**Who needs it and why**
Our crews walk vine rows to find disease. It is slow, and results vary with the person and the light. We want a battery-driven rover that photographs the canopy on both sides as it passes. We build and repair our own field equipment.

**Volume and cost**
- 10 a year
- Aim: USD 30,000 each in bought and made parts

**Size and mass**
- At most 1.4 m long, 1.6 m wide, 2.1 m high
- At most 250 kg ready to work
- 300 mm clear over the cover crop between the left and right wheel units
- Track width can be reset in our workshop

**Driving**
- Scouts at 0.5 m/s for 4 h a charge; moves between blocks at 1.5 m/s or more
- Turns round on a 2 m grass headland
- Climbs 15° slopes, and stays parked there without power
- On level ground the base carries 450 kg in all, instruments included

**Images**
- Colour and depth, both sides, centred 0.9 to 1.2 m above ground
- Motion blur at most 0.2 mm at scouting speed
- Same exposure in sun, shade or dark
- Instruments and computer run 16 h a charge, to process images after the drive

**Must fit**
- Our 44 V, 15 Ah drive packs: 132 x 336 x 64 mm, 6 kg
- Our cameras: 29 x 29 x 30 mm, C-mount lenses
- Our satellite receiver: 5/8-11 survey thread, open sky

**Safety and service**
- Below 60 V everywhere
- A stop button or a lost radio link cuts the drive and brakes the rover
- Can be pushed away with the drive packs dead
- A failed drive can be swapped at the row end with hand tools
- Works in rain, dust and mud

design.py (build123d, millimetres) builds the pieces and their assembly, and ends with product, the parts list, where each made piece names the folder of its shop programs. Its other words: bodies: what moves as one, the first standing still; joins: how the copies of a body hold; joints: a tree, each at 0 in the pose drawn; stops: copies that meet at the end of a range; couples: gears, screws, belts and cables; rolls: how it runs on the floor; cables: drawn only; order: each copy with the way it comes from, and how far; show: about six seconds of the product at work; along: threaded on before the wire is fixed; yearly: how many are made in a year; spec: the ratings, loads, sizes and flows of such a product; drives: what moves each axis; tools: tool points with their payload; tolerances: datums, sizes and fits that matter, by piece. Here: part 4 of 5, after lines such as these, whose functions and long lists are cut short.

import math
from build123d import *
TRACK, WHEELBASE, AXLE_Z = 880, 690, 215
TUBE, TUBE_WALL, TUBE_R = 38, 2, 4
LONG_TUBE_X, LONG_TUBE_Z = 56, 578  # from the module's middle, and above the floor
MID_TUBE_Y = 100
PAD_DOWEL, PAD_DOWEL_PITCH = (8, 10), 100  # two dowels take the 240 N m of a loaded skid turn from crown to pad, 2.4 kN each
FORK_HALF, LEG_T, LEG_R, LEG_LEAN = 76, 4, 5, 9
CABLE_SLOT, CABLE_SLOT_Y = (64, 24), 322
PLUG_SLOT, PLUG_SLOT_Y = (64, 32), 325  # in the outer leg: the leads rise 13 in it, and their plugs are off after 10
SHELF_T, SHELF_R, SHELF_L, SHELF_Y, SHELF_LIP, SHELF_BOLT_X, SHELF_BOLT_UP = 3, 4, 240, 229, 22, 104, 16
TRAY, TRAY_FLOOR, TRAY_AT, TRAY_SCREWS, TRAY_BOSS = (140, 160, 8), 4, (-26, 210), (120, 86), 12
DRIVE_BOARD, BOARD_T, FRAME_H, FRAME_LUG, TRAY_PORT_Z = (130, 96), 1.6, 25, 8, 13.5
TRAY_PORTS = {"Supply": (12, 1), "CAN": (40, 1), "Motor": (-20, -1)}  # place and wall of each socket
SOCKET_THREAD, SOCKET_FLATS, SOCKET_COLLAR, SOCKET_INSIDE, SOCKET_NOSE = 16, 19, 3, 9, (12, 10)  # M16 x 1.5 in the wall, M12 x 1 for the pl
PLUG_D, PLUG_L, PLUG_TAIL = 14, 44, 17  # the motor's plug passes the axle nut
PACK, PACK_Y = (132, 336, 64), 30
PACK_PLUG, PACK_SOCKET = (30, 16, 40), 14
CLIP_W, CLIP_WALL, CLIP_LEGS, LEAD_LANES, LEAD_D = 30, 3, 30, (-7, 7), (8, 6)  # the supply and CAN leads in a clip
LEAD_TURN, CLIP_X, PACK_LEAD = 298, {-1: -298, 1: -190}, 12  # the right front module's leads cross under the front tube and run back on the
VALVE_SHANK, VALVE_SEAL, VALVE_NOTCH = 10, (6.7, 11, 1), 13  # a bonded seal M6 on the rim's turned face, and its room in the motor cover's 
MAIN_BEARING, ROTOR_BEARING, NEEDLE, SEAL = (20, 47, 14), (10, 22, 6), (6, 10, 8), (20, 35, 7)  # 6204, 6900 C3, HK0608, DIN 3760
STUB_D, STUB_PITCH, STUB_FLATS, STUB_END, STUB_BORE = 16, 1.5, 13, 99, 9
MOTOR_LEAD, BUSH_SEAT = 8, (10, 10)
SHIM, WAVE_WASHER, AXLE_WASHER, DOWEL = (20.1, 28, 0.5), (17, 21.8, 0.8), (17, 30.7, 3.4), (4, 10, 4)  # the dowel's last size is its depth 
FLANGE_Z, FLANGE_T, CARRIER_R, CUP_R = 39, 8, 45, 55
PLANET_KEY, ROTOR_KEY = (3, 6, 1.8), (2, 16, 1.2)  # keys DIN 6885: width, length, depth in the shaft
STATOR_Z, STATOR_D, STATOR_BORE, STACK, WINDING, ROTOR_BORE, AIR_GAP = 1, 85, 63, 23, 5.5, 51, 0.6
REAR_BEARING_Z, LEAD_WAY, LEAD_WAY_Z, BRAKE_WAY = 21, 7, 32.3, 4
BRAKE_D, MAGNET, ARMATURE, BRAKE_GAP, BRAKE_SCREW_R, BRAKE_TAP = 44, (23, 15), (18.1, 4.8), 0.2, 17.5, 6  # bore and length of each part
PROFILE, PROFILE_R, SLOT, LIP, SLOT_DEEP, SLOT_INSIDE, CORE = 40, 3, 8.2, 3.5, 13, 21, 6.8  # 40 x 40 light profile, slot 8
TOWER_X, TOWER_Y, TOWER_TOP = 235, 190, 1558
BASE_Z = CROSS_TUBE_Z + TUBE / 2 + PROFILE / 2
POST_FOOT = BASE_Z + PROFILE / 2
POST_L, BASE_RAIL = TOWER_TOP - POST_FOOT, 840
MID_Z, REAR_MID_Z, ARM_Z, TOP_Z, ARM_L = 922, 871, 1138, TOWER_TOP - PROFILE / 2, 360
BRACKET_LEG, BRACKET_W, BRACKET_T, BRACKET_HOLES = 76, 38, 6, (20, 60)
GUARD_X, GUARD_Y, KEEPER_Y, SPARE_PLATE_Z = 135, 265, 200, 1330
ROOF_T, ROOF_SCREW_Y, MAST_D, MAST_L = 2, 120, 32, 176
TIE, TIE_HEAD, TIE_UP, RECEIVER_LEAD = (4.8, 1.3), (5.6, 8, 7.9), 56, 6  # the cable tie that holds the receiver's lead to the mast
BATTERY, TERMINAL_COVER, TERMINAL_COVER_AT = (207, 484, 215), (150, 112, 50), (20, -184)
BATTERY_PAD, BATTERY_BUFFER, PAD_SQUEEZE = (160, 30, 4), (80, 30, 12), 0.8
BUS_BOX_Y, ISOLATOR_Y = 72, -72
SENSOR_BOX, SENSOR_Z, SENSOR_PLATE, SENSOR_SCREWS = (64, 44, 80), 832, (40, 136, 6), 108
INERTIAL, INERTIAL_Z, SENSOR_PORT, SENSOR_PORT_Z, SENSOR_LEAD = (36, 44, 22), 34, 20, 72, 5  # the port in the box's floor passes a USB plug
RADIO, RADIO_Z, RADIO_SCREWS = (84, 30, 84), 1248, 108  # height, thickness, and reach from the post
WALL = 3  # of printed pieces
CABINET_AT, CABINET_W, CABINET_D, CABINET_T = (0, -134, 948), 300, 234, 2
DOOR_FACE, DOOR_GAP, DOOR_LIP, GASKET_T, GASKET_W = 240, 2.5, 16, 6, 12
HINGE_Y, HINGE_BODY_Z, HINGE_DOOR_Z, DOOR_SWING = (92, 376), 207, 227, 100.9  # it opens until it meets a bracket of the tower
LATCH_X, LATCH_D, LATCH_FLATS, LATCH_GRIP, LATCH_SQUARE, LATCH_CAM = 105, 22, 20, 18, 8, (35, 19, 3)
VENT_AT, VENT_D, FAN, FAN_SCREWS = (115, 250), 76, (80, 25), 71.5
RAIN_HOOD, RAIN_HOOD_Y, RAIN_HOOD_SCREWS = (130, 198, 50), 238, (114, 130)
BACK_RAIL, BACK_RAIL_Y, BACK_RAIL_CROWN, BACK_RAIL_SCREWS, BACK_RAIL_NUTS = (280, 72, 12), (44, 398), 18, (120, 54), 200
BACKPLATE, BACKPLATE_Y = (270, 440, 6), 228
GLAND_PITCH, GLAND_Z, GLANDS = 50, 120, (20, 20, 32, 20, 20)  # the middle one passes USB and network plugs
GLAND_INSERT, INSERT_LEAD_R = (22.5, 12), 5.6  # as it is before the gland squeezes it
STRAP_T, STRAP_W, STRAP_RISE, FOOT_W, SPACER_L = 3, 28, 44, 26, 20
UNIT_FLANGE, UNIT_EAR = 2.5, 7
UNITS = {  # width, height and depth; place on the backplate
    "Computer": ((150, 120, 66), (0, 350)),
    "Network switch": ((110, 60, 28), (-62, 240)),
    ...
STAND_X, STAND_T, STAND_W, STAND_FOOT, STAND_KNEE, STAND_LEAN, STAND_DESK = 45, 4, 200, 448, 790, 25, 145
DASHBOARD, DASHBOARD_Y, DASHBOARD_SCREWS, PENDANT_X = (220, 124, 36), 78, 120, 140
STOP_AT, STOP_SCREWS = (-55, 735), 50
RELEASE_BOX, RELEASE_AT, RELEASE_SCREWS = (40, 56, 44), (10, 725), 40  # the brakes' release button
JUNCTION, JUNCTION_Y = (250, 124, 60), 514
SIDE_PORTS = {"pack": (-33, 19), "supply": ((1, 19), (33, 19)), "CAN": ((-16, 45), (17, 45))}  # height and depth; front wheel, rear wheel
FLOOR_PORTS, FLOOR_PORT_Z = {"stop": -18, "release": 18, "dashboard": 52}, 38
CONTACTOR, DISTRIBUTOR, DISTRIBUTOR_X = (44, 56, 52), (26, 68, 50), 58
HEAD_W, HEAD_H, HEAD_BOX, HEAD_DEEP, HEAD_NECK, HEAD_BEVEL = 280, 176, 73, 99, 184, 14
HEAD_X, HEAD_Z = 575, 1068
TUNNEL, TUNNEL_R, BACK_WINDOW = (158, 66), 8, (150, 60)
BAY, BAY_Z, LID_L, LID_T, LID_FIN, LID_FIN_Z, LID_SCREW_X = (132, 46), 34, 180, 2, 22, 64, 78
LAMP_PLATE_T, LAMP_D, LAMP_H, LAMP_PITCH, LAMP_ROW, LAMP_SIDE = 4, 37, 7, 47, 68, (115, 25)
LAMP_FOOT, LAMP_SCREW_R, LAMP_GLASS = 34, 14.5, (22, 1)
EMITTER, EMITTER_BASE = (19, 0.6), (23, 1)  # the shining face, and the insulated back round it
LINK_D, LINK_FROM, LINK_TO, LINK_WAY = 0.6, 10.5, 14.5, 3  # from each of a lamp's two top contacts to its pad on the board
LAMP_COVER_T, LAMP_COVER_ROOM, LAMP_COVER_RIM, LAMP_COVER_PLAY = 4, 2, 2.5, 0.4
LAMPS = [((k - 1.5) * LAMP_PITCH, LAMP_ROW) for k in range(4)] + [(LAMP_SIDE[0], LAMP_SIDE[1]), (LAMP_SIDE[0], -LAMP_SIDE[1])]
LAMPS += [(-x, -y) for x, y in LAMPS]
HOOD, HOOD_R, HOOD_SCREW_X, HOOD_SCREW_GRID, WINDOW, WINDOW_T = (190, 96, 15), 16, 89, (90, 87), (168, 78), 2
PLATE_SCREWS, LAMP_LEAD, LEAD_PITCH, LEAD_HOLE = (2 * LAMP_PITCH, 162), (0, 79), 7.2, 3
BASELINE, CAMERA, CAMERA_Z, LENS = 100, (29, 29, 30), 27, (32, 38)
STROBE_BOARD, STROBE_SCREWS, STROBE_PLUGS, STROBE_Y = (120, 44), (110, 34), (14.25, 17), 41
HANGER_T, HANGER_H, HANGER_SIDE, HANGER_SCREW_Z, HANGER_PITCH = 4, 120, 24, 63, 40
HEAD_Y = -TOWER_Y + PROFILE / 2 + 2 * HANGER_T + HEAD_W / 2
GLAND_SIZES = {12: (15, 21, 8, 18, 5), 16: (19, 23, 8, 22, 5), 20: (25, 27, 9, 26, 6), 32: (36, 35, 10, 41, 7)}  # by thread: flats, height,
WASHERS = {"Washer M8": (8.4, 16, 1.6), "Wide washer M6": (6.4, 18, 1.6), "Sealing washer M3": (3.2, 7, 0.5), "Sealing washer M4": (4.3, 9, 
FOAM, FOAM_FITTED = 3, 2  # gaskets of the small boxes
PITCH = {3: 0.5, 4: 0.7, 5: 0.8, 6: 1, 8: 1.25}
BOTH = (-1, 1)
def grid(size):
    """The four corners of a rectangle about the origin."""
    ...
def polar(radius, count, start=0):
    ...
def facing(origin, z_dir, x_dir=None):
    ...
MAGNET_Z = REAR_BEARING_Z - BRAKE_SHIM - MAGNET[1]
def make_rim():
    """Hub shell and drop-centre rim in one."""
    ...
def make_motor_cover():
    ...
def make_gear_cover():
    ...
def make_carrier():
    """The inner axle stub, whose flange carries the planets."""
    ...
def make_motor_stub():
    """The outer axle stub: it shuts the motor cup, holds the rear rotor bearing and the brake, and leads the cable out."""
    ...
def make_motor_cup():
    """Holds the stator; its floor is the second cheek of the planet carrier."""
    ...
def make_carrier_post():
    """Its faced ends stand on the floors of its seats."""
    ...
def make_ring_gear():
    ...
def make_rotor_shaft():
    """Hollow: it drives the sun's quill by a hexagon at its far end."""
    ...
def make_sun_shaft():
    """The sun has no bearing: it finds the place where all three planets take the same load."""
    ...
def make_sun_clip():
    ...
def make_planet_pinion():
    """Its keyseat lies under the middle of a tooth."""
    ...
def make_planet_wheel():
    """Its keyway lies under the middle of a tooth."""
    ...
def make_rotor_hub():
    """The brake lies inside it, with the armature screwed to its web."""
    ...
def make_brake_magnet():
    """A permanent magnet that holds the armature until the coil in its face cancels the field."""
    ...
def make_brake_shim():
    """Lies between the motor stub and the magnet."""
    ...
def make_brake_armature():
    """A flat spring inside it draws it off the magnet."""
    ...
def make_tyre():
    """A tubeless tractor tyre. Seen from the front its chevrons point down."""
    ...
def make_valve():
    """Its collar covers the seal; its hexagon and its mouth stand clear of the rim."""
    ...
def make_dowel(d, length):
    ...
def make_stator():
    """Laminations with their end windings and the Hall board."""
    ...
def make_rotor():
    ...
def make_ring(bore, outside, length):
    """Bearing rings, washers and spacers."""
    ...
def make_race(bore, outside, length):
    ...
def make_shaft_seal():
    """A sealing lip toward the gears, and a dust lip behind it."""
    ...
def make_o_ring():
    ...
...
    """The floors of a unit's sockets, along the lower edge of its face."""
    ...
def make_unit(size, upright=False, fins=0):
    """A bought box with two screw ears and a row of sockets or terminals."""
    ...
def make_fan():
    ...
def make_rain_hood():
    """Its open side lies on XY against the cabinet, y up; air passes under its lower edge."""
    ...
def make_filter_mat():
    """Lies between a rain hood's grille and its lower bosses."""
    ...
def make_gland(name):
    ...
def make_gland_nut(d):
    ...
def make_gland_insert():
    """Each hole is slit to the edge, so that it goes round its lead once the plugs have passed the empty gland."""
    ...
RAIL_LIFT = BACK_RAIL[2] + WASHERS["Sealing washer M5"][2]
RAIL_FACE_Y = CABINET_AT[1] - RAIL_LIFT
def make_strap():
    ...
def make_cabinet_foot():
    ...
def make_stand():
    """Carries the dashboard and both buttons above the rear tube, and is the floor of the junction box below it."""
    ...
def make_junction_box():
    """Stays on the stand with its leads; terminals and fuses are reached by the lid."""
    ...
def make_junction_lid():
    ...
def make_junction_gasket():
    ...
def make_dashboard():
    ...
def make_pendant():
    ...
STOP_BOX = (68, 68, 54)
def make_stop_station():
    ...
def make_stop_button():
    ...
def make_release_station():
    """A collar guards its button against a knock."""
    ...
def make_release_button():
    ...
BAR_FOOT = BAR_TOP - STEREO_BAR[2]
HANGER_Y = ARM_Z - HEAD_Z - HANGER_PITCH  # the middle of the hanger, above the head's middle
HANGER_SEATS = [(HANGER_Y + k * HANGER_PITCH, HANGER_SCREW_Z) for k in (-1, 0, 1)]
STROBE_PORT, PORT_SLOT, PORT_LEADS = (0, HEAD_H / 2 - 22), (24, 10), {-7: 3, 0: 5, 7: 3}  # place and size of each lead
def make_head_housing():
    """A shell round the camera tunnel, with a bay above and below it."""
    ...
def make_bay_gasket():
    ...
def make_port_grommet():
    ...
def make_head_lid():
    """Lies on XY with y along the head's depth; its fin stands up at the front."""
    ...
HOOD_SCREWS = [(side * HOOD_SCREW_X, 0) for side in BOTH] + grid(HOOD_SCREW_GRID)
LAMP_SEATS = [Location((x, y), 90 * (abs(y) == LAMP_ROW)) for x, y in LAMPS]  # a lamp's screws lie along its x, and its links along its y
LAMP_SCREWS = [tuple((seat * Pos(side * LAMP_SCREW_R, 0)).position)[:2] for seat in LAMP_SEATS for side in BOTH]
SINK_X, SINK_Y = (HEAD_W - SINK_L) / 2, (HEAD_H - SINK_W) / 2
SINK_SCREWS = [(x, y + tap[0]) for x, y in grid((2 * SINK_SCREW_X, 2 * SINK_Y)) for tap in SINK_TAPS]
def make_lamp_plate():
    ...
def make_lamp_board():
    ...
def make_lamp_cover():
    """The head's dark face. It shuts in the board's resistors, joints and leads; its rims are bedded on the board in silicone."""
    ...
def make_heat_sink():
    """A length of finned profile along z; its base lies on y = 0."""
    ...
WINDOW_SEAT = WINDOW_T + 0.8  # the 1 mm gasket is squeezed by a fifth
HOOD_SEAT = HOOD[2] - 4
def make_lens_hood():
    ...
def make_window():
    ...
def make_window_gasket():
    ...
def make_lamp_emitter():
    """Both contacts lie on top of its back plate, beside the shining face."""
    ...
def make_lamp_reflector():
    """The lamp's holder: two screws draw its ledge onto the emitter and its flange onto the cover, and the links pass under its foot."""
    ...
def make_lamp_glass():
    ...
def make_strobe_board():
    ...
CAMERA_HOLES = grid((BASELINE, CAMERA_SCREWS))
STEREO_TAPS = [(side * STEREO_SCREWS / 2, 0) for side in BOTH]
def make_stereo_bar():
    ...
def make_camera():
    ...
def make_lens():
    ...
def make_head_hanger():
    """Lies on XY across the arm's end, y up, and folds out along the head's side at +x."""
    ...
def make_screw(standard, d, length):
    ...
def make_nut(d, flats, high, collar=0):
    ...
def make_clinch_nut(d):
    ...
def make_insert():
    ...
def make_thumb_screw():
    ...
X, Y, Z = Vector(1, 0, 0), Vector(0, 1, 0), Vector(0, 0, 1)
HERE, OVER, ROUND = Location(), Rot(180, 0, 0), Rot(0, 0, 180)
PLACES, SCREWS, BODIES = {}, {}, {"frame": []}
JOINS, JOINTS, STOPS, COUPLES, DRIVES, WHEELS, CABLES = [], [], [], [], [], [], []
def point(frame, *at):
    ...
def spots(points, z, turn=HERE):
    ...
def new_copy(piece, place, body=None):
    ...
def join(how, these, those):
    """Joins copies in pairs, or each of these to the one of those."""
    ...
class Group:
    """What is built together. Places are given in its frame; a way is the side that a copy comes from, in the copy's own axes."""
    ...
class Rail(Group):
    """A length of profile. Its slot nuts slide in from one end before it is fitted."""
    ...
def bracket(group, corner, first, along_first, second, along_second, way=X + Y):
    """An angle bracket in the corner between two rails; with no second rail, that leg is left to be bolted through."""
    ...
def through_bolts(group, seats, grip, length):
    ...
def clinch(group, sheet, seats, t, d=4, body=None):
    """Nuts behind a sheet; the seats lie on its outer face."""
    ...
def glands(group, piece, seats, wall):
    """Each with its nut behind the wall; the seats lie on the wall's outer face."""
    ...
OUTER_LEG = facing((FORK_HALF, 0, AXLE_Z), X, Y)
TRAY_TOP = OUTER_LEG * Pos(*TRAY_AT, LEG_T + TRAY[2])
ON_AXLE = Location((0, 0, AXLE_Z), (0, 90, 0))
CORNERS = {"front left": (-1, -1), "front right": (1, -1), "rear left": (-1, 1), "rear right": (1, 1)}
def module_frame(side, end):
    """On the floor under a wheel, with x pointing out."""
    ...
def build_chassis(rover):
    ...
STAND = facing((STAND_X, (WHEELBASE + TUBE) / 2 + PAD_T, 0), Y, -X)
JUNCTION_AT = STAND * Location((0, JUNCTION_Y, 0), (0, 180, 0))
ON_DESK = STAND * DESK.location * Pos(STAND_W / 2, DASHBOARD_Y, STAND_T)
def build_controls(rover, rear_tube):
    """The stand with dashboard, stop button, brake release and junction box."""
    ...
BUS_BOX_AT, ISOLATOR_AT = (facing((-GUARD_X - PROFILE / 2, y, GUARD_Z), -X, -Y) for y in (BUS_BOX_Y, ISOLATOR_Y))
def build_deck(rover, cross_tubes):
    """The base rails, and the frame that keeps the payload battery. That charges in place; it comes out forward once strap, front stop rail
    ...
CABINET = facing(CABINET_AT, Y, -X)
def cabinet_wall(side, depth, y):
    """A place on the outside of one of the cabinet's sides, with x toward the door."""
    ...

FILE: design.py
def build_cabinet():
    cabinet, t = Group("cabinet", CABINET), CABINET_T
    shell = cabinet.put("Cabinet shell")
    for side, x, name in ((1, CABINET_W / 2, "hinge side"), (-1, -CABINET_HALF, "latch side")):
        wall = Group(name, CABINET)
        sheet = wall.put("Cabinet side", [facing((x, 0, 0), -X, Z)])
        if side > 0:
            clinch(wall, sheet, [cabinet_wall(side, *spot) for spot in HINGE_NUTS], t)
        cabinet.take(wall, X * side, 60)
        join("weld", sheet, shell)
    panel = Group("backplate", CABINET * Pos(0, 0, t))
    panel.put("Backplate")
    for piece, (_, at) in UNITS.items():
        panel.put(piece, [Pos(*at, BACKPLATE[2])])
    panel.screw("ISO7380", 4, 8, spots(BACKPLATE_TAPS[4], BACKPLATE[2] + UNIT_FLANGE))
    cabinet.take(panel, travel=CABINET_D)
    cabinet.put("Fan", [cabinet_wall(side, *VENT_AT) * Pos(0, 0, -t) * OVER for side in BOTH])
    cabinet.screw("ISO7380", 4, 10, [cabinet_wall(side, *hole) for side in BOTH for hole in FAN_HOLES])
    for side, name in zip(BOTH, ("air inlet", "air outlet")):
        vent = Group(name, CABINET * facing((side * CABINET_W / 2, RAIN_HOOD_Y, VENT_AT[0]), X * side, -Z * side))
        vent.put("Rain hood")
        vent.put("Filter mat", way=-Z)
        cabinet.take(vent, X * side, 60)
    cabinet.screw("TAPPING", 3.5, 13, [cabinet_wall(side, VENT_AT[0] + x, RAIN_HOOD_Y + y) * Pos(0, 0, -t) * OVER for side in BOTH for x, y in RAIN_HOOD_BOSSES], room=35)
    brims = cabinet.washers("Sealing washer M5", spots(BACK_SCREWS, 0, OVER))
    for k, y in enumerate(BACK_RAIL_Y):
        rail = Group(f"back rail {k + 1}", CABINET * Pos(0, y, -RAIL_LIFT))
        hat = rail.put("Back rail")
        join("press", rail.put("Clinch nut M6", [Pos(side * BACK_RAIL_NUTS / 2, 0, t) for side in BOTH], travel=15), hat)
        cabinet.take(rail, -Z)
    cabinet.screw("ISO7380", 5, 10, [seat * Pos(0, 0, t) for seat in brims])
    ports = {size: [facing((x, 0, GLAND_Z), -Y, X) for x, d in zip(GLAND_X, GLANDS) if d == size] for size in GLANDS}
    glands(cabinet, "Cable gland", ports[20], t)  # their leads get their plugs once they are through
    wide = glands(cabinet, "Gland M32", ports[32], t)
    join("press", cabinet.put("Gland insert", [seat * Pos(0, 0, GLAND_SIZES[32][1] - GLAND_INSERT[1]) for seat in ports[32]], travel=20), wide)
    hang_door(cabinet)
    return cabinet


def hang_door(cabinet):
    t, walls = CABINET_T, {side: [cabinet_wall(side, HINGE_BODY_Z, y) for y in HINGE_Y] for side in BOTH}
    door = Group("door", CABINET * Location((0, CABINET_H / 2, DOOR_FACE), (0, 180, 0)))
    panel = door.put("Door", body="door")
    seal = door.put("Door gasket", [Pos(0, 0, t)], travel=25, body="door")
    join("glue", seal, panel)
    clinch(door, panel, door_nuts(), t, body="door")
    latch = Pos(LATCH_X, 0) * OVER
    barrel, spindle = door.unit(("Latch body", "Latch spindle"), latch, travel=30, bodies=("door", "latch"))
    door.put("Latch nut", [latch * Pos(0, 0, -t) * OVER], travel=25, body="door")
    catch = Group("keeper", CABINET * facing((-CABINET_HALF, 0, HINGE_BODY_Z), X, Z) * Pos(0, -sum(HINGE_Y)))
    keeper = catch.put("Latch keeper")
    clinch(catch, keeper, spots(KEEPER_NUTS, 0, OVER), t)
    door.take(catch, Z, 30)
    cam = door.put("Latch cam", [latch * Pos(0, 0, -LATCH_GRIP - LATCH_CAM[2])], -Z, 10, "latch")
    door.screw("ISO7380", 5, 10, [latch * Pos(0, 0, -LATCH_GRIP - LATCH_CAM[2]) * OVER], "latch")
    cabinet.steps += [{"group": door.name, "steps": door.steps}, {"put": ["@" + door.name], "from": tuple(Y), "travel": 60}]
    cabinet.screw("ISO7380", 4, 8, walls[-1])
    for place in walls[1]:
        cabinet.unit(("Hinge body", "Hinge leaf"), place, travel=20, bodies=(None, "door"))
    cabinet.screw("ISO7380", 4, 16, [place * Pos(0, 0, LEAF_TOP) for place in walls[1]])
    cabinet.screw("ISO7380", 4, 8, [place * Pos(HINGE_SPAN, 0, LEAF_TOP) for place in walls[1]], "door")
    JOINTS.append({"name": "door", "type": "hinge", "on": "frame", "moves": "door", "at": tuple(point(CABINET * walls[1][0], HINGE_PIN)), "axis": (0, 0, 1),
                   "range": [0, DOOR_SWING], "after": {"latch": 90}, "holds_by": cam + keeper})
    STOPS.append({"joint": "door", "at": 0, "between": seal + ["Cabinet shell-1"]})
    JOINTS.append({"name": "latch", "type": "hinge", "on": "door", "moves": "latch", "at": tuple((door.frame * latch).position), "axis": (0, 1, 0),
                   "range": [0, 90], "holds_by": spindle + barrel})


def head_frame(side):
    return facing((side * HEAD_X, HEAD_Y, HEAD_Z), X * side, Y * side)


CAMERA_AT = [(side * BASELINE / 2, 0, CAMERA_Z + 2) for side in BOTH]
STROBE_AT = facing((0, STROBE_Y, BAY_Z), Y, X)
LAMP_BOARD_Z = HEAD_DEEP + LAMP_PLATE_T
LAMP_Z = LAMP_BOARD_Z + BOARD_T
HOOD_Z = LAMP_Z + LAMP_COVER_T


def build_head(name, side):
    frame = head_frame(side)
    head = Group(name, frame)
    housing = head.put("Head housing")
    seats = [facing((-side * HEAD_W / 2, y, z), -X * side) for y, z in HANGER_SEATS]
    join("press", head.put("Insert M5", seats, travel=12), housing)  # melted in
    head.put("Strobe board", [STROBE_AT])
    head.screw("TAPPING", 2.9, 9.5, [STROBE_AT * seat for seat in spots(grid(STROBE_SCREWS), BOARD_T)])

    stereo, bar = Group(f"{name} cameras", frame), facing((0, BAR_FOOT, CAMERA_Z), Y, X)
    stereo.put("Stereo bar", [bar])
    stereo.put("Camera", [Pos(*at) for at in CAMERA_AT], Y)
    stereo.screw("ISO4762", 3, 10, [bar * seat for seat in spots(CAMERA_HOLES, 0, OVER)])
    stereo.put("Lens", [Pos(*at) * Pos(0, 0, CAMERA[2] / 2) for at in CAMERA_AT], travel=10)
    head.take(stereo, travel=110)
    head.screw("ISO7380", 4, 20, [facing((x, -TUNNEL[1] / 2 - WALL, CAMERA_Z), -Y) for x, _ in STEREO_TAPS])
    join("snap", head.put("Port grommet", [Pos(*STROBE_PORT) * OVER], travel=10), housing)
    lids = [facing((0, end * (HEAD_H / 2 + FOAM_FITTED), 0), Y * end, -X * end) for end in BOTH]
    join("glue", head.put("Bay gasket", [lid * Pos(0, BAY_Z, -FOAM_FITTED) for lid in lids]), housing)
    head.put("Head lid", lids)
    head.screw("TAPPING", 3.5, 13, [lid * Pos(end * LID_SCREW_X, BAY_Z, LID_T) for lid in lids for end in BOTH])

    lamp = Group(f"{name} lamp", frame)
    lamp.put("Lamp plate", [Pos(0, 0, HEAD_DEEP)])
    lamp.put("Heat sink", [facing((end * SINK_X, y, HEAD_DEEP), X * end, -Y * end) for end in BOTH for y in (-SINK_Y, SINK_Y)], Y)
    board = lamp.put("Lamp board", [Pos(0, 0, LAMP_BOARD_Z)])
    lamp.screw("ISO4762", 3, 10, spots(SINK_SCREWS, LAMP_Z))
    lamp.put("Lamp emitter", spots(LAMPS, LAMP_Z), travel=10)  # on thermal paste; its two links are soldered from above
    join("glue", lamp.put("Lamp cover", [Pos(0, 0, LAMP_Z)], travel=20), board)
    holders = lamp.put("Lamp reflector", [seat * Pos(0, 0, LAMP_Z) for seat in LAMP_SEATS], travel=10)  # its flange bedded in silicone
    lamp.screw("ISO7380", 3, 12, spots(LAMP_SCREWS, LAMP_Z + LAMP_H))
    join("glue", lamp.put("Lamp glass", spots(LAMPS, LAMP_Z + LAMP_H - LAMP_GLASS[1]), travel=10), holders)
    lamp.put("Window gasket", [Pos(0, 0, HOOD_Z)], travel=20)
    lamp.put("Window", [Pos(0, 0, HOOD_Z + WINDOW_SEAT - WINDOW_T)], travel=20)
    lamp.put("Lens hood", [Pos(0, 0, HOOD_Z)], travel=20)
    lamp.screw("ISO4762", 3, 20, spots(HOOD_SCREWS, HOOD_Z + HOOD_SEAT))
    head.take(lamp, travel=40)  # bedded in silicone
    head.screw("TAPPING", 3.5, 16, spots(grid(PLATE_SCREWS), LAMP_Z))
    head.put("Head hanger", [frame.inverse() * facing((side * ARM_END, -TOWER_Y, HEAD_Z + HANGER_Y), X * side, Y)], -X)
    head.screw("ISO7380", 5, 12, [seat * Pos(0, 0, HANGER_T) for seat in seats])
    return head


ARM_END = TOWER_X + PROFILE / 2 + ARM_L
SENSOR_AT = facing((-TOWER_X - PROFILE / 2, TOWER_Y, SENSOR_Z), -X, -Y)
INERTIAL_AT = SENSOR_AT * facing((0, WALL - SENSOR_BOX[1] / 2, INERTIAL_Z), Y, X)
RECEIVER_Z, TIE_Z = TOWER_TOP + ROOF_T + MAST_L, TOWER_TOP + ROOF_T + TIE_UP
RADIO_AT = facing((-TOWER_X, PROFILE / 2 - TOWER_Y, RADIO_Z), Y, Z)


def build_tower():
    tower, half = Group("tower"), PROFILE / 2
    posts = {(side, end): Rail("Post", (side * TOWER_X, end * TOWER_Y, POST_FOOT + POST_L / 2), Z) for side in BOTH for end in BOTH}
    for post in posts.values():
        tower.take(post)
    cross, sides = {}, {}
    for end, z in ((-1, MID_Z), (1, REAR_MID_Z), (-1, TOP_Z), (1, TOP_Z)):
        cross[end, z] = Rail("Cross rail", (0, end * TOWER_Y, z), X)
        tower.take(cross[end, z], Y * end)
        for side in BOTH:
            bracket(tower, (side * (TOWER_X - half), end * TOWER_Y, z - half), cross[end, z], -X * side, posts[side, end], -Z)
            if (side, end, z) == (-1, 1, TOP_Z):
                STOPS.append({"joint": "door", "at": DOOR_SWING, "between": ["Door-1", f"Angle bracket-{len(PLACES['Angle bracket'])}"]})
    for side in BOTH:
        for z in (MID_Z, ARM_Z, TOP_Z):
            rail = sides[side, z] = Rail("Side rail", (side * TOWER_X, 0, z), Y)
            tower.take(rail, X * side)
            for end in BOTH:
                up = 1 if (z, end) == (MID_Z, 1) else -1
                bracket(tower, (side * TOWER_X, end * (TOWER_Y - half), z + up * half), rail, -Y * end, posts[side, end], Z * up)

    mast_rail = Rail("Mast rail", (0, 0, TOP_Z), Y)
    tower.take(mast_rail)
    for end in BOTH:
        bracket(tower, (end * half, end * (TOWER_Y - half), TOP_Z), mast_rail, -Y * end, cross[end, TOP_Z], X * end)
    tower.put("Roof", [Pos(0, 0, TOWER_TOP)])
    mast_rail.bolt(tower, 6, 12, [facing((0, end * ROOF_SCREW_Y, TOWER_TOP), Z, Y) for end in BOTH], ROOF_T)
    tower.screw("ISO7380", 8, 20, spots(grid((2 * TOWER_X, 2 * TOWER_Y)), TOWER_TOP + ROOF_T))
    mast = tower.put("Mast", [Pos(0, 0, TOWER_TOP + ROOF_T)])
    tower.screw("ISO4762", 8, 60, tower.washers("Washer M8", [Pos(0, 0, TOWER_TOP - PROFILE) * OVER]))
    tower.unit(("Receiver body", "Receiver cap"), Pos(0, 0, RECEIVER_Z), travel=25)
    tie = [new_copy("Cable tie", Pos(0, 0, TIE_Z))]
    tower.steps.append({"put": tie, "in_place": "tied"})
    join("tie", tie, mast)

    feet = [Pos(side * BACK_RAIL_NUTS / 2, -TOWER_Y, MID_Z + half) for side in BOTH]
    tower.put("Cabinet foot", feet)
    cross[-1, MID_Z].bolt(tower, 6, 12, feet, STRAP_T)
    tower.take(build_cabinet(), Y, 400)
    low, high = (CABINET_AT[2] + y for y in BACK_RAIL_Y)
    for side in BOTH:
        hole, on_post = Vector(side * BACK_RAIL_NUTS / 2, RAIL_FACE_Y, high), facing((side * TOWER_X, half - TOWER_Y, high + STRAP_RISE), Y, Z)
        tower.put("Strap", [facing(hole, -Y, (side * (TOWER_X - BACK_RAIL_NUTS / 2), 0, STRAP_RISE))], travel=15)
        tower.put("Spacer", [on_post], Y * side)
        posts[side, -1].bolt(tower, 6, 35, [on_post], SPACER_L + STRAP_T)
        tower.screw("ISO7380", 6, 10, [facing((hole.X, RAIL_FACE_Y - STRAP_T, z), -Y) for z in (low, high)])

    for side, name in zip(BOTH, ("left head", "right head")):
        arm = Rail("Arm", (side * (ARM_END - ARM_L / 2), -TOWER_Y, ARM_Z), X * side)
        tower.take(arm, X * side)
        bracket(tower, (side * (TOWER_X + half), -TOWER_Y, ARM_Z - side * half), arm, X * side, posts[side, -1], -Z * side)
        bracket(tower, (side * (TOWER_X + half), half - TOWER_Y, ARM_Z), arm, X * side, sides[side, ARM_Z], Y)  # takes a knock from a vine
        seats = bracket(tower, (side * ARM_END, -TOWER_Y, ARM_Z - half), arm, -X * side, None, -Z)
        tower.take(build_head(name, side), X * side)
        tower.screw("ISO7380", 8, 20, [facing((side * (ARM_END + HANGER_T), -TOWER_Y, ARM_Z), X * side)])
        through_bolts(tower, seats, BRACKET_T + HANGER_T, 25)

    spare = facing((TOWER_X + half, -TOWER_Y, SPARE_PLATE_Z), X, Z)
    tower.put("Joining plate", [spare])
    posts[1, -1].bolt(tower, 8, 16, [spare * Pos(end * half, 0) for end in BOTH], BRACKET_T)

    tower.put("Radio", [RADIO_AT], -Y, 60)
    posts[-1, -1].bolt(tower, 6, 16, [RADIO_AT * Pos(end * RADIO_SCREWS / 2, 0) for end in BOTH], EAR_T)
    tower.put("Aerial", [RADIO_AT * seat for seat in AERIAL_SEATS], travel=10)

    box = tower.put("Sensor box", [SENSOR_AT])
    faces = [SENSOR_AT * Location((0, end * SENSOR_SCREWS / 2, 0), (0, 0, 90)) for end in BOTH]
    tower.washers("Wide washer M6", [face * Pos(0, 0, SENSOR_PLATE[2]) for face in faces])
    posts[-1, 1].bolt(tower, 6, 20, faces, SENSOR_PLATE[2] + WASHERS["Wide washer M6"][2])
    join("glue", tower.put("Inertial unit", [INERTIAL_AT]), box)
    join("snap", tower.put("Sensor grommet", [SENSOR_AT * facing((0, -SENSOR_BOX[1] / 2, SENSOR_PORT_Z), -Y, X)], travel=10), box)
    lid = SENSOR_AT * facing((0, SENSOR_BOX[1] / 2, 0), Y, X)
    tower.put("Sensor lid", [lid], -Y, 100)
    tower.screw("TAPPING", 3.5, 13, [lid * Pos(x, -z, WALL) for x, z in SENSOR_LID_SCREWS])
    return tower, posts


def build_rover():
    rover = Group("rover")
    cross_tubes = build_chassis(rover)
    build_controls(rover, cross_tubes[1:2])
    base, battery = build_deck(rover, cross_tubes)
    tower, posts = build_tower()
    rover.take(tower, travel=260)
    rover.screw("ISO4762", 8, 55, rover.washers("Washer M8", spots(grid((2 * TOWER_X, 2 * TOWER_Y)), BASE_Z - PROFILE / 2, OVER)))
    for (side, end), post in posts.items():
        bracket(rover, (side * TOWER_X, end * TOWER_Y - PROFILE / 2, POST_FOOT), base[side], -Y, post, Z, Y)
    join("snap", rover.put("Terminal cover", [Pos(*TERMINAL_COVER_AT, BATTERY_Z + BATTERY[2])], -Y, 130), battery)
    return rover.steps


ORDER = build_rover()


# ================================================================ cables
def cable(d, *corners, finish="black rubber"):
    """A cable through these corners, bent at each to a little over three diameters."""
    corners = [Vector(corner) for corner in corners]
    ways = [(b - a).normalized() for a, b in zip(corners, corners[1:])]
    through = [(corners[0], ways[0])]
    for corner, before, after in zip(corners[1:], ways, ways[1:]):
        lead = 3.1 * d * math.tan(math.radians(before.get_angle(after) / 2))
        through += [(corner - before * lead, before), (corner + after * lead, after)]
    through.append((corners[-1], ways[-1]))
    CABLES.append({"d": d, "finish": finish, "through": [["frame", [round(c, 2) for c in at], [round(c, 4) for c in way]] for at, way in through]})


def run(frame, *corners):
    return [point(frame, *corner) for corner in corners]


def wire_hub(hub):
    """The ends of the motor lead's cores inside a hub."""
    winding, top = STATOR_Z + STACK + WINDING, FLANGE_Z + 4
    for across, up in polar(1.7, 3, 90):
        cable(2.8, *run(hub, (-STATOR_BORE / 2, across, winding + up), (-BRAKE_D / 2 - 3, across, LEAD_WAY_Z + up), (-up - 0.5, across, LEAD_WAY_Z + up), (-up - 0.5, across, top + 2)))
    cable(2, *run(hub, (0, STATOR_BORE / 2, winding + 1), (0, BRAKE_D / 2 + 3, LEAD_WAY_Z + 1.5), (3, 2, LEAD_WAY_Z + 1.5), (3, 1, top)))
    cable(1.5, *run(hub, (0, BRAKE_SCREW_R, MAGNET_Z + MAGNET[1]), (0, BRAKE_SCREW_R, LEAD_WAY_Z - 1.5), (3, -1, LEAD_WAY_Z - 1.5), (3, -1, top)))


def wire_controller(top):
    """From each socket to its terminal or plug on the board."""
    def core(d, name, shift, x, y):
        start, wall = TRAY_PORTS[name]
        inside = wall * (TRAY[1] / 2 - SOCKET_INSIDE)
        cable(d, *run(top, (start + shift, inside, TRAY_PORT_Z), (start + shift, inside - wall * 8, TRAY_PORT_Z), (x, y + wall * 9, TRAY_PORT_Z - 4), (x, y, TRAY_PORT_Z - 4)))

    edge = DRIVE_BOARD[1] / 2 - 2
    for k in BOTH:
        core(2.8, "Supply", 2.5 * k, TRAY_PORTS["Supply"][0] + 2.5 * k, edge)
    core(3, "CAN", 0, TRAY_PORTS["CAN"][0], edge)
    for k in (-1, 0, 1):
        core(2.8, "Motor", 3 * k - 1.5, 9.5 * k, 2 - edge)
    core(2, "Motor", 4.5, 30, 2 - edge)


def wire_module(side, end):
    frame = module_frame(side, end)
    plugs = {name: frame * TRAY_TOP * seat * Pos(0, 0, SOCKET_COLLAR) for name, seat in SOCKET_SEATS.items()}
    cable(MOTOR_LEAD, *run(plugs["Motor"], (0, 0, PLUG_L), (0, 0, PLUG_L + 14)), *run(frame * OUTER_LEG, (-54, 14, 41), (0, 0, 51), (0, 0, FLANGE_Z + 4 - FORK_HALF)))
    wire_hub(frame * ON_AXLE)
    wire_controller(frame * TRAY_TOP)
    slot_z, clips = AXLE_Z + CABLE_SLOT_Y, LONG_TUBE_Z + TUBE - CLIP_EYE

    def into_junction(out, height, depth):
        """From before a gland, through it, to the distribution block."""
        return run(JUNCTION_AT, (side * (JUNCTION[0] / 2 + out), height, depth), (side * (JUNCTION[0] / 2 - 20), height, depth),
                   (side * (DISTRIBUTOR_X + DISTRIBUTOR[0] / 2), 0.75 * height, depth - 1))

    for plug, port, d, lane in zip((plugs["Supply"], plugs["CAN"]), (SIDE_PORTS["supply"], SIDE_PORTS["CAN"]), LEAD_D, LEAD_LANES):
        start, (before, *home) = point(plug, 0, PLUG_TAIL, ELBOW), into_junction(55, *port[end > 0])
        turn, x = side * (LEAD_TURN - lane), CLIP_X[side] + lane
        way = [(turn, start.Y, slot_z)]
        if end > 0:
            way += [before]
        else:
            if side > 0:  # it sags under the front tube
                y = lane - WHEELBASE / 2
                way += [(TOWER_X, y, clips), (120, y, clips), (-80, y, slot_z + 10), (x, y, clips - 10)]
            way += [(x, -MID_TUBE_Y - 60, clips), (x, MID_TUBE_Y + 60, clips)]
            way += [(turn, before.Y - 130 + 2 * lane, before.Z)] * (side > 0) + [(turn, before.Y, before.Z)]
        cable(d, start, *way, *home)
    if end > 0:  # a pack's lead ends on the block, whose pack terminal is linked to the contactor's input
        height, depth = SIDE_PORTS["pack"]
        x, y, z = side * TRACK / 2, WHEELBASE / 2 - PACK_Y + PACK[1] / 2 - PACK_SOCKET + PACK_PLUG[2], AXLE_Z + SHELF_Y + SHELF_T + PACK[2] / 2
        before, *home = into_junction(75, height, depth)
        cable(PACK_LEAD, (x, y, z), (x, y + 45, z), (before.X, y + 45, z), before, *home)
        cable(5, *run(JUNCTION_AT, (side * DISTRIBUTOR_X, -DISTRIBUTOR[1] / 2, depth), (side * DISTRIBUTOR_X, -51, depth), (side * 14, -51, depth), (side * 14, -CONTACTOR[1] / 2, depth)), finish="red plastic")
        cable(6, *run(JUNCTION_AT, (side * CONTACTOR[0] / 2, 0, 30), (side * (DISTRIBUTOR_X - DISTRIBUTOR[0] / 2), 0, 30)), finish="red plastic")


def socket(unit, k, out=None):
    """The floor of a socket in the cabinet, or the place at a depth before it."""
    size, at = UNITS[unit]
    x, y, z = sockets(size)[k]
    return point(CABINET, at[0] + x, at[1] + y, out or CABINET_T + BACKPLATE[2] + z)


def into_cabinet(gland, shift, unit, k, rise=30):
    """From under a gland, up through it, to a socket."""
    x, z = GLAND_X[gland] + shift[0], GLAND_Z + shift[1]
    return [*run(CABINET, (x, -62, z), (x, rise, z)), socket(unit, k, z), socket(unit, k)]


def wire_head(side):
    frame, gland = head_frame(side), (0 if side > 0 else len(GLANDS) - 1)
    plug_y, plug_z = STROBE_Y + BOARD_T + 5, BAY_Z - STROBE_PLUGS[1]
    starts = [[(x, -6, CAMERA_Z - 29)] for x, _, _ in CAMERA_AT] + [[(0, plug_y, plug_z), (*STROBE_PORT, plug_z)]]
    ends = [("Network switch", 1 + side), ("Network switch", 2 + side), ("Trigger unit", 0 if side > 0 else 3)]
    for k, (start, shift) in enumerate(zip(starts, polar(3, 3))):
        y, outside, inside = PROFILE / 2 - TOWER_Y + 3 + 6 * k, side * (TOWER_X + 25), side * (TOWER_X - 36)
        way_in = into_cabinet(gland, shift, *ends[k])
        cable(5, *run(frame, *start, (*start[-1][:2], -30 - 8 * k)), (side * (HEAD_X - 85), y, ARM_Z), (side * (TOWER_X + 150), y, ARM_Z), (outside, y, ARM_Z - 80), (outside, y, MID_Z + 60), (inside, y, MID_Z + 45),
              (inside, y, way_in[0].Z), *way_in)
    for x, _, _ in CAMERA_AT:
        port = math.copysign(max(PORT_LEADS), x)
        cable(3, *run(frame, (x, 7, CAMERA_Z - 29), (x, 7, -14), (port, STROBE_PORT[1], -14), (port, STROBE_PORT[1], plug_z), (math.copysign(STROBE_PLUGS[0], x), plug_y, plug_z)))
    cable(6, *run(frame, (0, STROBE_Y + 10, BAY_Z + 18), (0, STROBE_Y + 10, 70), (*LAMP_LEAD, 85), (*LAMP_LEAD, LAMP_BOARD_Z)))
    for seat in LAMP_SEATS:
        for k in BOTH:
            cable(LINK_D, *run(frame * seat * Pos(0, 0, LAMP_Z), (0, k * LINK_FROM, EMITTER_BASE[1]), (0, k * (LINK_FROM + 1.8), EMITTER_BASE[1] + 1), (0, k * LINK_TO, 0)), finish="copper")


def wire_rover():
    for side, end in CORNERS.values():
        wire_module(side, end)
    for side in BOTH:
        wire_head(side)

    def into_floor(port, end):
        """From behind the stand, round its foot and up through a gland."""
        x, under = FLOOR_PORTS[port], STAND_FOOT - 45
        return run(STAND, (x, under, 14), (x, under, -FLOOR_PORT_Z), (x, JUNCTION_Y - end[1] / 2, -FLOOR_PORT_Z))

    block, edge = DISTRIBUTOR_X - DISTRIBUTOR[0] / 2, -DASHBOARD[1] / 2
    for d, z in ((4, 24), (5, 38)):  # from block to block: the return, and the CAN lead with its run line and release core
        cable(d, *run(JUNCTION_AT, (-block, 28, z), (-30, 40, z), (30, 40, z), (block, 28, z)))
    cable(4, *run(JUNCTION_AT, (-CONTACTOR[0] / 2, -14, FLOOR_PORT_Z), (-block, -14, FLOOR_PORT_Z)))  # the dashboard's supply, the run line and the release core
    cable(6, *run(STAND, (STOP_AT[0], STOP_AT[1] - STOP_BOX[1] / 2, 24), (STOP_AT[0], 560, 14)), *into_floor("stop", CONTACTOR))
    cable(6, *run(STAND, (RELEASE_AT[0], RELEASE_AT[1] - RELEASE_BOX[1] / 2, 24), (RELEASE_AT[0], 600, 14)), *into_floor("release", CONTACTOR))
    x = FLOOR_PORTS["dashboard"]
    cable(6, *run(ON_DESK, (x, edge, 14), (x, edge - 30, 14)), point(STAND, x, 700, 14), *into_floor("dashboard", DISTRIBUTOR))
    over = STOP_AT[1] + STOP_BOX[1] / 2 + 8
    cable(5, *run(STAND, (RELEASE_AT[0], RELEASE_AT[1] + RELEASE_BOX[1] / 2, 24), (RELEASE_AT[0], over, 24), (-STAND_W / 2 - 30, over, 24)), (190, 262, 905), (60, 112, 905),
          *into_cabinet(1, (3.5, 0), "Release converter", 0))
    coil = [(x + 70, 560 + 4.5 * k, z + 90) for k, (x, z) in enumerate(polar(19, 4, 45) * 10)]  # the pendant's cord
    cable(4, *run(ON_DESK, (PENDANT_X, -58, 14), (PENDANT_X, -90, 14)), *run(STAND, (PENDANT_X, 520, 90), (coil[0][0], 520, coil[0][2]), *coil), *run(ON_DESK, (70, edge - 30, 14), (70, edge, 14)))
    cable(6, *run(ON_DESK, (-DASHBOARD[0] / 2, 0, 14), (-DASHBOARD[0] / 2 - 40, 0, 14)), (190, 270, 915), (60, 120, 915), *into_cabinet(1, (-3, 0), "Trigger unit", 1))

    top, (plus, y), (minus, _) = BATTERY_Z + BATTERY[2], *TERMINALS
    out = -GUARD_X - PROFILE / 2 - 18
    cable(8, (plus - 9, y + 3, top + 9), (plus - 45, y + 14, top + 20), (out, y + 14, top + 20), (out, ISOLATOR_Y, top - 15), point(ISOLATOR_AT, 0, ISOLATOR[1] / 2, 18), finish="red plastic")
    cable(8, (minus - 7, y + 6, top + 9), (minus - 45, y + 30, top + 25), (out + 30, y + 30, top + 25), (out + 30, BUS_BOX_Y - 70, top + 5), (out, BUS_BOX_Y - 20, top - 20), point(BUS_BOX_AT, 20, BUS_BOX[1] / 2, 18))
    cable(8, point(ISOLATOR_AT, -ISOLATOR[0] / 2, 0, 22), point(BUS_BOX_AT, BUS_BOX[0] / 2, 0, 22), finish="red plastic")
    cable(9, *run(BUS_BOX_AT, (-20, BUS_BOX[1] / 2, 18), (-20, CABINET_AT[2] - 62 - GUARD_Z, 18)), *into_cabinet(3, (0, 0), "Fuse block", 2))
    cable(8, (-50, 3 - BATTERY[1] / 2, top - 45), (-50, -268, top - 52), (-30, -262, top - 105), (30, -262, top - 105), (50, -268, top - 52), (50, 3 - BATTERY[1] / 2, top - 45))

    def to_computer(lead, k, *way):
        d, place = INSERT_LEADS[lead]
        cable(d, *way, *into_cabinet(2, place, "Computer", k))

    to_computer("receiver", 3, (AERIAL_X, 0, RECEIVER_Z + 10), (AERIAL_X, 0, RECEIVER_Z - 30), (TIED_LEAD_X, 0, TIE_Z + 12), (TIED_LEAD_X, 0, TOWER_TOP + 25), (TIED_LEAD_X, -60, TOWER_TOP + 22),
                (-30, -TOWER_Y - 45, TOWER_TOP + 15), (-70, -TOWER_Y - 38, TOWER_TOP - 70), (-196, -TOWER_Y, TOWER_TOP - 170), (-203, -TOWER_Y, ARM_Z), (-175, -150, MID_Z + 60), (-175, -100, CABINET_AT[2] - 62))
    high, floor = INERTIAL[2] - 4, -SENSOR_BOX[1] / 2
    out = run(SENSOR_AT, (0, floor + WALL + high, INERTIAL_Z + INERTIAL[1] / 2), (0, floor + WALL + high, SENSOR_PORT_Z), (0, floor - 57, SENSOR_PORT_Z))
    to_computer("inertial", 4, *out, (out[-1].X + 64, TOWER_Y - 110, out[-1].Z + 40), (-200, 60, CABINET_AT[2] - 75))
    for lead, k, port, y in zip(("supply", "network"), (6, 7), RADIO_PORTS, (-72, -86)):
        radio = point(RADIO_AT, *port)
        to_computer(lead, k, radio, radio - Z * 28, radio + (32, 0, -36), (radio.X + 32, radio.Y, MID_Z + 60), (-165, y, CABINET_AT[2] - 62))

    for first, k, second, j in (("Fuse block", 0, "Computer converter", 3), ("Fuse block", 4, "Strobe converter", 0), ("Fuse block", 5, "Release converter", 3), ("Computer converter", 0, "Computer", 0),
                                ("Strobe converter", 3, "Trigger unit", 4), ("Computer converter", 1, "Network switch", 5), ("Network switch", 4, "Computer", 1), ("Trigger unit", 2, "Computer", 2)):
        cable(4, socket(first, k), socket(first, k, 92), socket(second, j, 92), socket(second, j))
    for side in BOTH:
        fan = (side * (CABINET_HALF - FAN[1] / 2), VENT_AT[1] - FAN[0] / 2, VENT_AT[0] - 25)
        cable(2.5, *run(CABINET, fan, (fan[0], fan[1] - 25, fan[2])), socket("Fuse block", 2 + side, fan[2]), socket("Fuse block", 2 + side))


wire_rover()


def copies(piece, shape):
    return [place * shape for place in PLACES[piece]]


# ================================================================ the product
STEEL, STRONG_STEEL, AXLE_STEEL, GEAR_STEEL, STAINLESS = "mild steel S235", "structural steel S355", "alloy steel 42CrMo4", "case-hardening steel 16MnCr5", "stainless steel 304"
ALLOY, EXTRUDED, SHEET_ALLOY = "aluminium 6061-T6", "aluminium 6063-T6", "aluminium 5052-H32"
CREAM, PALE, BLACK, ANODISED, BLUE = "#e4e0d4 paint", "#dcdee0 paint", "black paint", "black anodised aluminium", "#1478dc plastic"
MOTOR = "frameless torque motor 85 x 23, bore 51, 2.4 N m, peak 6.7 N m, Hall sensors and thermistor, coils in parallel: 21 A, 3200 rpm at 48 V"
BRAKE = "power-off permanent-magnet brake 44 x 20, 2 N m, 24 V 8 W"
MOTOR_BEARING = "ball bearing 6900-2Z C3, 10 x 22 x 6"
RECEIVER = "RTK satellite receiver, USB 5 V 4 W, with correction radio"
LATCH = "sealed quarter-turn latch M22 with wing knob and detent spring"
ISOLATOR_NAME = "battery isolator switch 48 V 275 A"
STOP_NAME = "emergency stop station, 2 NC contacts 60 V 3 A"
RELEASE_NAME = "sealed push-button station with a guard collar, momentary, 1 NO and 1 NC contact 60 V 3 A"


def made(folder, material, finish):
    return {"folder": folder, "material": material, "finish": finish}


def bought(name, finish, grams, **more):
    return {"bought": name, "finish": finish, "grams": grams, **more}


def thread(d, start, end, pitch=None, male=False):
    return {"male": male, "d": d, "pitch": pitch or PITCH[d], "from": start, "to": end}

SOCKET_THREADS = [thread(SOCKET_THREAD, (0, 0, 0), (0, 0, -SOCKET_INSIDE), 1.5, True), thread(SOCKET_NOSE[0], (0, 0, SOCKET_COLLAR), (0, 0, SOCKET_COLLAR + SOCKET_NOSE[1]), 1, True)]
PLUG_THREADS = [thread(SOCKET_NOSE[0], (0, 0, 0), (0, 0, SOCKET_NOSE[1] + 1), 1)]


def gland(name, d, grams):
    return bought(name, "black plastic", grams, threads=[thread(d, (0, 0, 0), (0, 0, -GLAND_SIZES[d][2]), 1.5, True)])


def gland_nut(d, grams):
    return bought(f"gland lock nut M{d} x 1.5", "black plastic", grams, threads=[thread(d, (0, 0, 0), (0, 0, GLAND_SIZES[d][4]), 1.5)])


def nut_threads(name):
    d, places = NUT_THREADS[name]
    return [thread(d, (x, 0, NUT_RIB), (x, 0, -NUT_T)) for x in places]


if __name__ == "__main__":
    assembly = Compound(children=[
        *copies("Rim", make_rim()),  # Rim
        *copies("Motor cover", make_motor_cover()),  # Motor cover
        *copies("Gear cover", make_gear_cover()),  # Gear cover
        *copies("Carrier", make_carrier()),  # Carrier
        *copies("Motor stub", make_motor_stub()),  # Motor stub
        *copies("Motor cup", make_motor_cup()),  # Motor cup
        *copies("Carrier post", make_carrier_post()),  # Carrier post
        *copies("Ring gear", make_ring_gear()),  # Ring gear
        *copies("Sun shaft", make_sun_shaft()),  # Sun shaft
        *copies("Sun clip", make_sun_clip()),  # Sun clip
        *copies("Rotor shaft", make_rotor_shaft()),  # Rotor shaft
        *copies("Planet pinion", make_planet_pinion()),  # Planet pinion
        *copies("Planet wheel", make_planet_wheel()),  # Planet wheel
        *copies("Rotor hub", make_rotor_hub()),  # Rotor hub
        *copies("Stator", make_stator()),  # Stator
        *copies("Rotor", make_rotor()),  # Rotor
        *copies("Brake magnet", make_brake_magnet()),  # Brake magnet
        *copies("Brake shim", make_brake_shim()),  # Brake shim
        *copies("Brake armature", make_brake_armature()),  # Brake armature
        *copies("Wheel bearing inner", make_race(MAIN_BEARING[0], 28.6, MAIN_BEARING[2])),  # Wheel bearing inner
        *copies("Wheel bearing outer", make_race(28.6, *MAIN_BEARING[1:])),  # Wheel bearing outer
        *copies("Rotor bearing inner", make_race(ROTOR_BEARING[0], 13.8, ROTOR_BEARING[2])),  # Rotor bearing inner
        *copies("Rotor bearing outer", make_race(13.8, *ROTOR_BEARING[1:])),  # Rotor bearing outer
        *copies("Needle bearing", make_race(*NEEDLE)),  # Needle bearing
        *copies("Shaft seal", make_shaft_seal()),  # Shaft seal
        *copies("Hub O-ring", make_o_ring()),  # Hub O-ring
        *copies("Planet key", make_key(*PLANET_KEY[:2])),  # Planet key
        *copies("Rotor key", make_key(*ROTOR_KEY[:2])),  # Rotor key
        *copies("Tyre", make_tyre()),  # Tyre
        *copies("Tyre valve", make_valve()),  # Tyre valve
        *copies("Valve seal", make_ring(*VALVE_SEAL)),  # Valve seal
        *copies("Axle washer", make_ring(*AXLE_WASHER)),  # Axle washer
        *copies("Axle nut", make_nut(STUB_D, 24, 14.8)),  # Axle nut
        *copies("Outer leg", make_outer_leg()),  # Outer leg
        *copies("Inner leg", make_inner_leg()),  # Inner leg
        *copies("Crown", make_crown()),  # Crown
        *copies("Torque plate", make_torque_plate()),  # Torque plate
        *copies("Shelf", make_shelf()),  # Shelf
        *copies("Pack guide", make_pack_guide()),  # Pack guide
        *copies("Pad", make_pad()),  # Pad
        *copies("Pad dowel", make_dowel(*PAD_DOWEL)),  # Pad dowel
        *copies("Press screw", make_press_screw()),  # Press screw
        *copies("Wheel cover", make_wheel_cover()),  # Wheel cover
        *copies("Brace", make_brace()),  # Brace
        *copies("Saddle", make_saddle()),  # Saddle
        *copies("Clamp half", make_clamp_half()),  # Clamp half
        *copies("Tube clamp stop", make_clamp_stop(TUBE)),  # Tube clamp stop
        *copies("Rail clamp stop", make_clamp_stop(PROFILE)),  # Rail clamp stop
        *copies("Stand", make_stand()),  # Stand
        *copies("Long tube", make_long_tube()),  # Long tube
        *copies("Cross tube", make_cross_tube()),  # Cross tube
        *copies("Tube plug", make_tube_plug()),  # Tube plug
        *copies("Controller tray", make_controller_tray()),  # Controller tray
        *copies("Controller board", make_controller_board()),  # Controller board
        *copies("Controller lid", make_controller_lid()),  # Controller lid
        *copies("Controller frame", make_controller_frame()),  # Controller frame
        *copies("Supply socket", make_socket()),  # Supply socket
        *copies("CAN socket", make_socket()),  # CAN socket
        *copies("Motor socket", make_socket()),  # Motor socket
        *copies("Socket nut", make_nut(SOCKET_THREAD, SOCKET_FLATS, SOCKET_COLLAR)),  # Socket nut
        *copies("Supply plug", make_plug(ELBOW, PLUG_TAIL)),  # Supply plug
        *copies("CAN plug", make_plug(ELBOW, PLUG_TAIL)),  # CAN plug
        *copies("Motor plug", make_plug(PLUG_L)),  # Motor plug
        *copies("Traction pack", make_traction_pack()),  # Traction pack
        *copies("Thumb screw", make_thumb_screw()),  # Thumb screw
        *copies("Base rail", make_base_rail()),  # Base rail
        *copies("Post", make_post()),  # Post
        *copies("Cross rail", make_cross_rail()),  # Cross rail
        *copies("Side rail", make_side_rail()),  # Side rail
        *copies("Mast rail", make_mast_rail()),  # Mast rail
        *copies("Arm", make_arm()),  # Arm
        *copies("Stop rail", make_stop_rail()),  # Stop rail
        *copies("Guard rail", make_guard_rail()),  # Guard rail
        *copies("Angle bracket", make_angle_bracket()),  # Angle bracket
        *copies("Joining plate", make_joining_plate()),  # Joining plate
        *copies("Double slot nut", make_slot_nut("Double slot nut")),  # Double slot nut
        *copies("Slot nut M8", make_slot_nut("Slot nut M8")),  # Slot nut M8
        *copies("Slot nut M6", make_slot_nut("Slot nut M6")),  # Slot nut M6
        *copies("End cap", make_end_cap()),  # End cap
        *copies("Load plate", make_load_plate()),  # Load plate
        *copies("Roof", make_roof()),  # Roof
        *copies("Mast", make_mast()),  # Mast
        *copies("Cable tie", make_cable_tie()),  # Cable tie
        *copies("Receiver body", make_receiver_body()),  # Receiver body
        *copies("Receiver cap", make_receiver_cap()),  # Receiver cap
        *copies("Payload battery", make_payload_battery()),  # Payload battery
        *copies("Terminal cover", make_terminal_cover()),  # Terminal cover
        *copies("Battery strap", make_battery_strap()),  # Battery strap
        *copies("Battery pad", make_rubber(BATTERY_PAD)),  # Battery pad
        *copies("Battery buffer", make_rubber(BATTERY_BUFFER)),  # Battery buffer
        *copies("Bus bar box", make_bus_box()),  # Bus bar box
        *copies("Isolator body", make_isolator_body()),  # Isolator body
        *copies("Isolator knob", make_isolator_knob()),  # Isolator knob
        *copies("Sensor box", make_sensor_box()),  # Sensor box
        *copies("Sensor lid", make_sensor_lid()),  # Sensor lid
        *copies("Sensor grommet", make_sensor_grommet()),  # Sensor grommet
        *copies("Inertial unit", make_inertial_unit()),  # Inertial unit
        *copies("Cabinet shell", make_cabinet_shell()),  # Cabinet shell
        *copies("Cabinet side", make_cabinet_side()),  # Cabinet side
        *copies("Door", make_door()),  # Door
        *copies("Back rail", make_back_rail()),  # Back rail
        *copies("Door gasket", make_door_gasket()),  # Door gasket
        *copies("Backplate", make_backplate()),  # Backplate
        *copies("Hinge body", make_hinge_body()),  # Hinge body
        *copies("Hinge leaf", make_hinge_leaf()),  # Hinge leaf
        *copies("Latch body", make_latch_body()),  # Latch body
        *copies("Latch spindle", make_latch_spindle()),  # Latch spindle
        *copies("Latch nut", make_nut(LATCH_D, 27, 5)),  # Latch nut
        *copies("Latch cam", make_latch_cam()),  # Latch cam
        *copies("Latch keeper", make_latch_keeper()),  # Latch keeper
        *copies("Computer", make_unit(UNITS["Computer"][0], fins=14)),  # Computer
        *copies("Network switch", make_unit(UNITS["Network switch"][0])),  # Network switch
        *copies("Radio", make_radio()),  # Radio
        *copies("Aerial", make_aerial()),  # Aerial
        *copies("Trigger unit", make_unit(UNITS["Trigger unit"][0])),  # Trigger unit
        *copies("Fuse block", make_unit(UNITS["Fuse block"][0])),  # Fuse block
        *copies("Computer converter", make_unit(UNITS["Computer converter"][0])),  # Computer converter
        *copies("Strobe converter", make_unit(UNITS["Strobe converter"][0])),  # Strobe converter
        *copies("Release converter", make_unit(UNITS["Release converter"][0])),  # Release converter
        *copies("Fan", make_fan()),  # Fan
        *copies("Rain hood", make_rain_hood()),  # Rain hood
        *copies("Cable gland", make_gland("Cable gland")),  # Cable gland
        *copies("Gland nut", make_gland_nut(20)),  # Gland nut
        *copies("Gland M12", make_gland("Gland M12")),  # Gland M12
        *copies("Gland M16", make_gland("Gland M16")),  # Gland M16
        *copies("Gland M20", make_gland("Gland M20")),  # Gland M20
        *copies("Gland M32", make_gland("Gland M32")),  # Gland M32
        *copies("Gland nut M12", make_gland_nut(12)),  # Gland nut M12
        *copies("Gland nut M16", make_gland_nut(16)),  # Gland nut M16
        *copies("Gland nut M32", make_gland_nut(32)),  # Gland nut M32
        *copies("Gland insert", make_gland_insert()),  # Gland insert
        *copies("Clinch nut M4", make_clinch_nut(4)),  # Clinch nut M4
        *copies("Clinch nut M6", make_clinch_nut(6)),  # Clinch nut M6
        *copies("Strap", make_strap()),  # Strap
        *copies("Cabinet foot", make_cabinet_foot()),  # Cabinet foot
        *copies("Spacer", make_ring(6.4, 16, SPACER_L)),  # Spacer
        *copies("Junction box", make_junction_box()),  # Junction box
        *copies("Junction lid", make_junction_lid()),  # Junction lid
        *copies("Contactor", make_unit(CONTACTOR, upright=True)),  # Contactor
        *copies("Distribution block", make_unit(DISTRIBUTOR, upright=True)),  # Distribution block
        *copies("Dashboard", make_dashboard()),  # Dashboard
        *copies("Pendant", make_pendant()),  # Pendant
        *copies("Stop station", make_stop_station()),  # Stop station
        *copies("Stop button", make_stop_button()),  # Stop button
        *copies("Release station", make_release_station()),  # Release station
        *copies("Release button", make_release_button()),  # Release button
        *copies("Head housing", make_head_housing()),  # Head housing
        *copies("Lens hood", make_lens_hood()),  # Lens hood
        *copies("Head lid", make_head_lid()),  # Head lid
        *copies("Lamp plate", make_lamp_plate()),  # Lamp plate
        *copies("Heat sink", make_heat_sink()),  # Heat sink
        *copies("Lamp board", make_lamp_board()),  # Lamp board
        *copies("Lamp cover", make_lamp_cover()),  # Lamp cover
        *copies("Strobe board", make_strobe_board()),  # Strobe board
        *copies("Stereo bar", make_stereo_bar()),  # Stereo bar
        *copies("Head hanger", make_head_hanger()),  # Head hanger
        *copies("Window", make_window()),  # Window
        *copies("Window gasket", make_window_gasket()),  # Window gasket
        *copies("Lamp emitter", make_lamp_emitter()),  # Lamp emitter
        *copies("Lamp reflector", make_lamp_reflector()),  # Lamp reflector
        *copies("Lamp glass", make_lamp_glass()),  # Lamp glass
        *copies("Camera", make_camera()),  # Camera
        *copies("Lens", make_lens()),  # Lens
        *copies("Insert M5", make_insert()),  # Insert M5
        *copies("Lock nut M8", make_nut(8, 13, 6.8, 2.4)),  # Lock nut M8
        *copies("Shim", make_ring(*SHIM)),  # Shim
        *copies("Wave washer", make_ring(*WAVE_WASHER)),  # Wave washer
        *copies("Dowel", make_dowel(*DOWEL[:2])),  # Dowel
        *copies("Cable bush", make_ring(MOTOR_LEAD, BUSH_SEAT[0] + 0.4, BUSH_SEAT[1])),  # Cable bush
        *copies("Washer M8", make_ring(*WASHERS["Washer M8"])),  # Washer M8
        *copies("Wide washer M6", make_ring(*WASHERS["Wide washer M6"])),  # Wide washer M6
        *copies("Sealing washer M3", make_ring(*WASHERS["Sealing washer M3"])),  # Sealing washer M3
        *copies("Sealing washer M4", make_ring(*WASHERS["Sealing washer M4"])),  # Sealing washer M4
        *copies("Sealing washer M5", make_ring(*WASHERS["Sealing washer M5"])),  # Sealing washer M5
        *copies("Jam nut M8", make_nut(8, 13, 4)),  # Jam nut M8
        *copies("Slot grommet", make_slot_grommet(CABLE_SLOT)),  # Slot grommet
        *copies("Plug grommet", make_slot_grommet(PLUG_SLOT)),  # Plug grommet
        *copies("Gap pad", make_gap_pad()),  # Gap pad
        *copies("Pack plug", make_pack_plug()),  # Pack plug
        *copies("Cable clip", make_cable_clip()),  # Cable clip
        *copies("Controller gasket", make_controller_gasket()),  # Controller gasket
        *copies("Junction gasket", make_junction_gasket()),  # Junction gasket
        *copies("Bay gasket", make_bay_gasket()),  # Bay gasket
        *copies("Port grommet", make_port_grommet()),  # Port grommet
        *copies("Filter mat", make_filter_mat()),  # Filter mat
        *copies("Button screw M3x12", make_screw("ISO7380", 3, 12)),  # Button screw M3x12
        *copies("Button screw M4x8", make_screw("ISO7380", 4, 8)),  # Button screw M4x8
        *copies("Button screw M4x10", make_screw("ISO7380", 4, 10)),  # Button screw M4x10
        *copies("Button screw M4x16", make_screw("ISO7380", 4, 16)),  # Button screw M4x16
        *copies("Button screw M4x20", make_screw("ISO7380", 4, 20)),  # Button screw M4x20
        *copies("Button screw M5x10", make_screw("ISO7380", 5, 10)),  # Button screw M5x10
        *copies("Button screw M5x12", make_screw("ISO7380", 5, 12)),  # Button screw M5x12
        *copies("Button screw M5x16", make_screw("ISO7380", 5, 16)),  # Button screw M5x16
        *copies("Button screw M6x10", make_screw("ISO7380", 6, 10)),  # Button screw M6x10
        *copies("Button screw M6x12", make_screw("ISO7380", 6, 12)),  # Button screw M6x12
        *copies("Button screw M6x16", make_screw("ISO7380", 6, 16)),  # Button screw M6x16
        *copies("Button screw M6x20", make_screw("ISO7380", 6, 20)),  # Button screw M6x20
        *copies("Button screw M6x35", make_screw("ISO7380", 6, 35)),  # Button screw M6x35
        *copies("Button screw M8x12", make_screw("ISO7380", 8, 12)),  # Button screw M8x12
        *copies("Button screw M8x16", make_screw("ISO7380", 8, 16)),  # Button screw M8x16
        *copies("Button screw M8x20", make_screw("ISO7380", 8, 20)),  # Button screw M8x20
        *copies("Button screw M8x25", make_screw("ISO7380", 8, 25)),  # Button screw M8x25
        *copies("Button screw M8x30", make_screw("ISO7380", 8, 30)),  # Button screw M8x30
        *copies("Cap screw M3x10", make_screw("ISO4762", 3, 10)),  # Cap screw M3x10
        *copies("Cap screw M3x20", make_screw("ISO4762", 3, 20)),  # Cap screw M3x20
        *copies("Cap screw M6x16", make_screw("ISO4762", 6, 16)),  # Cap screw M6x16
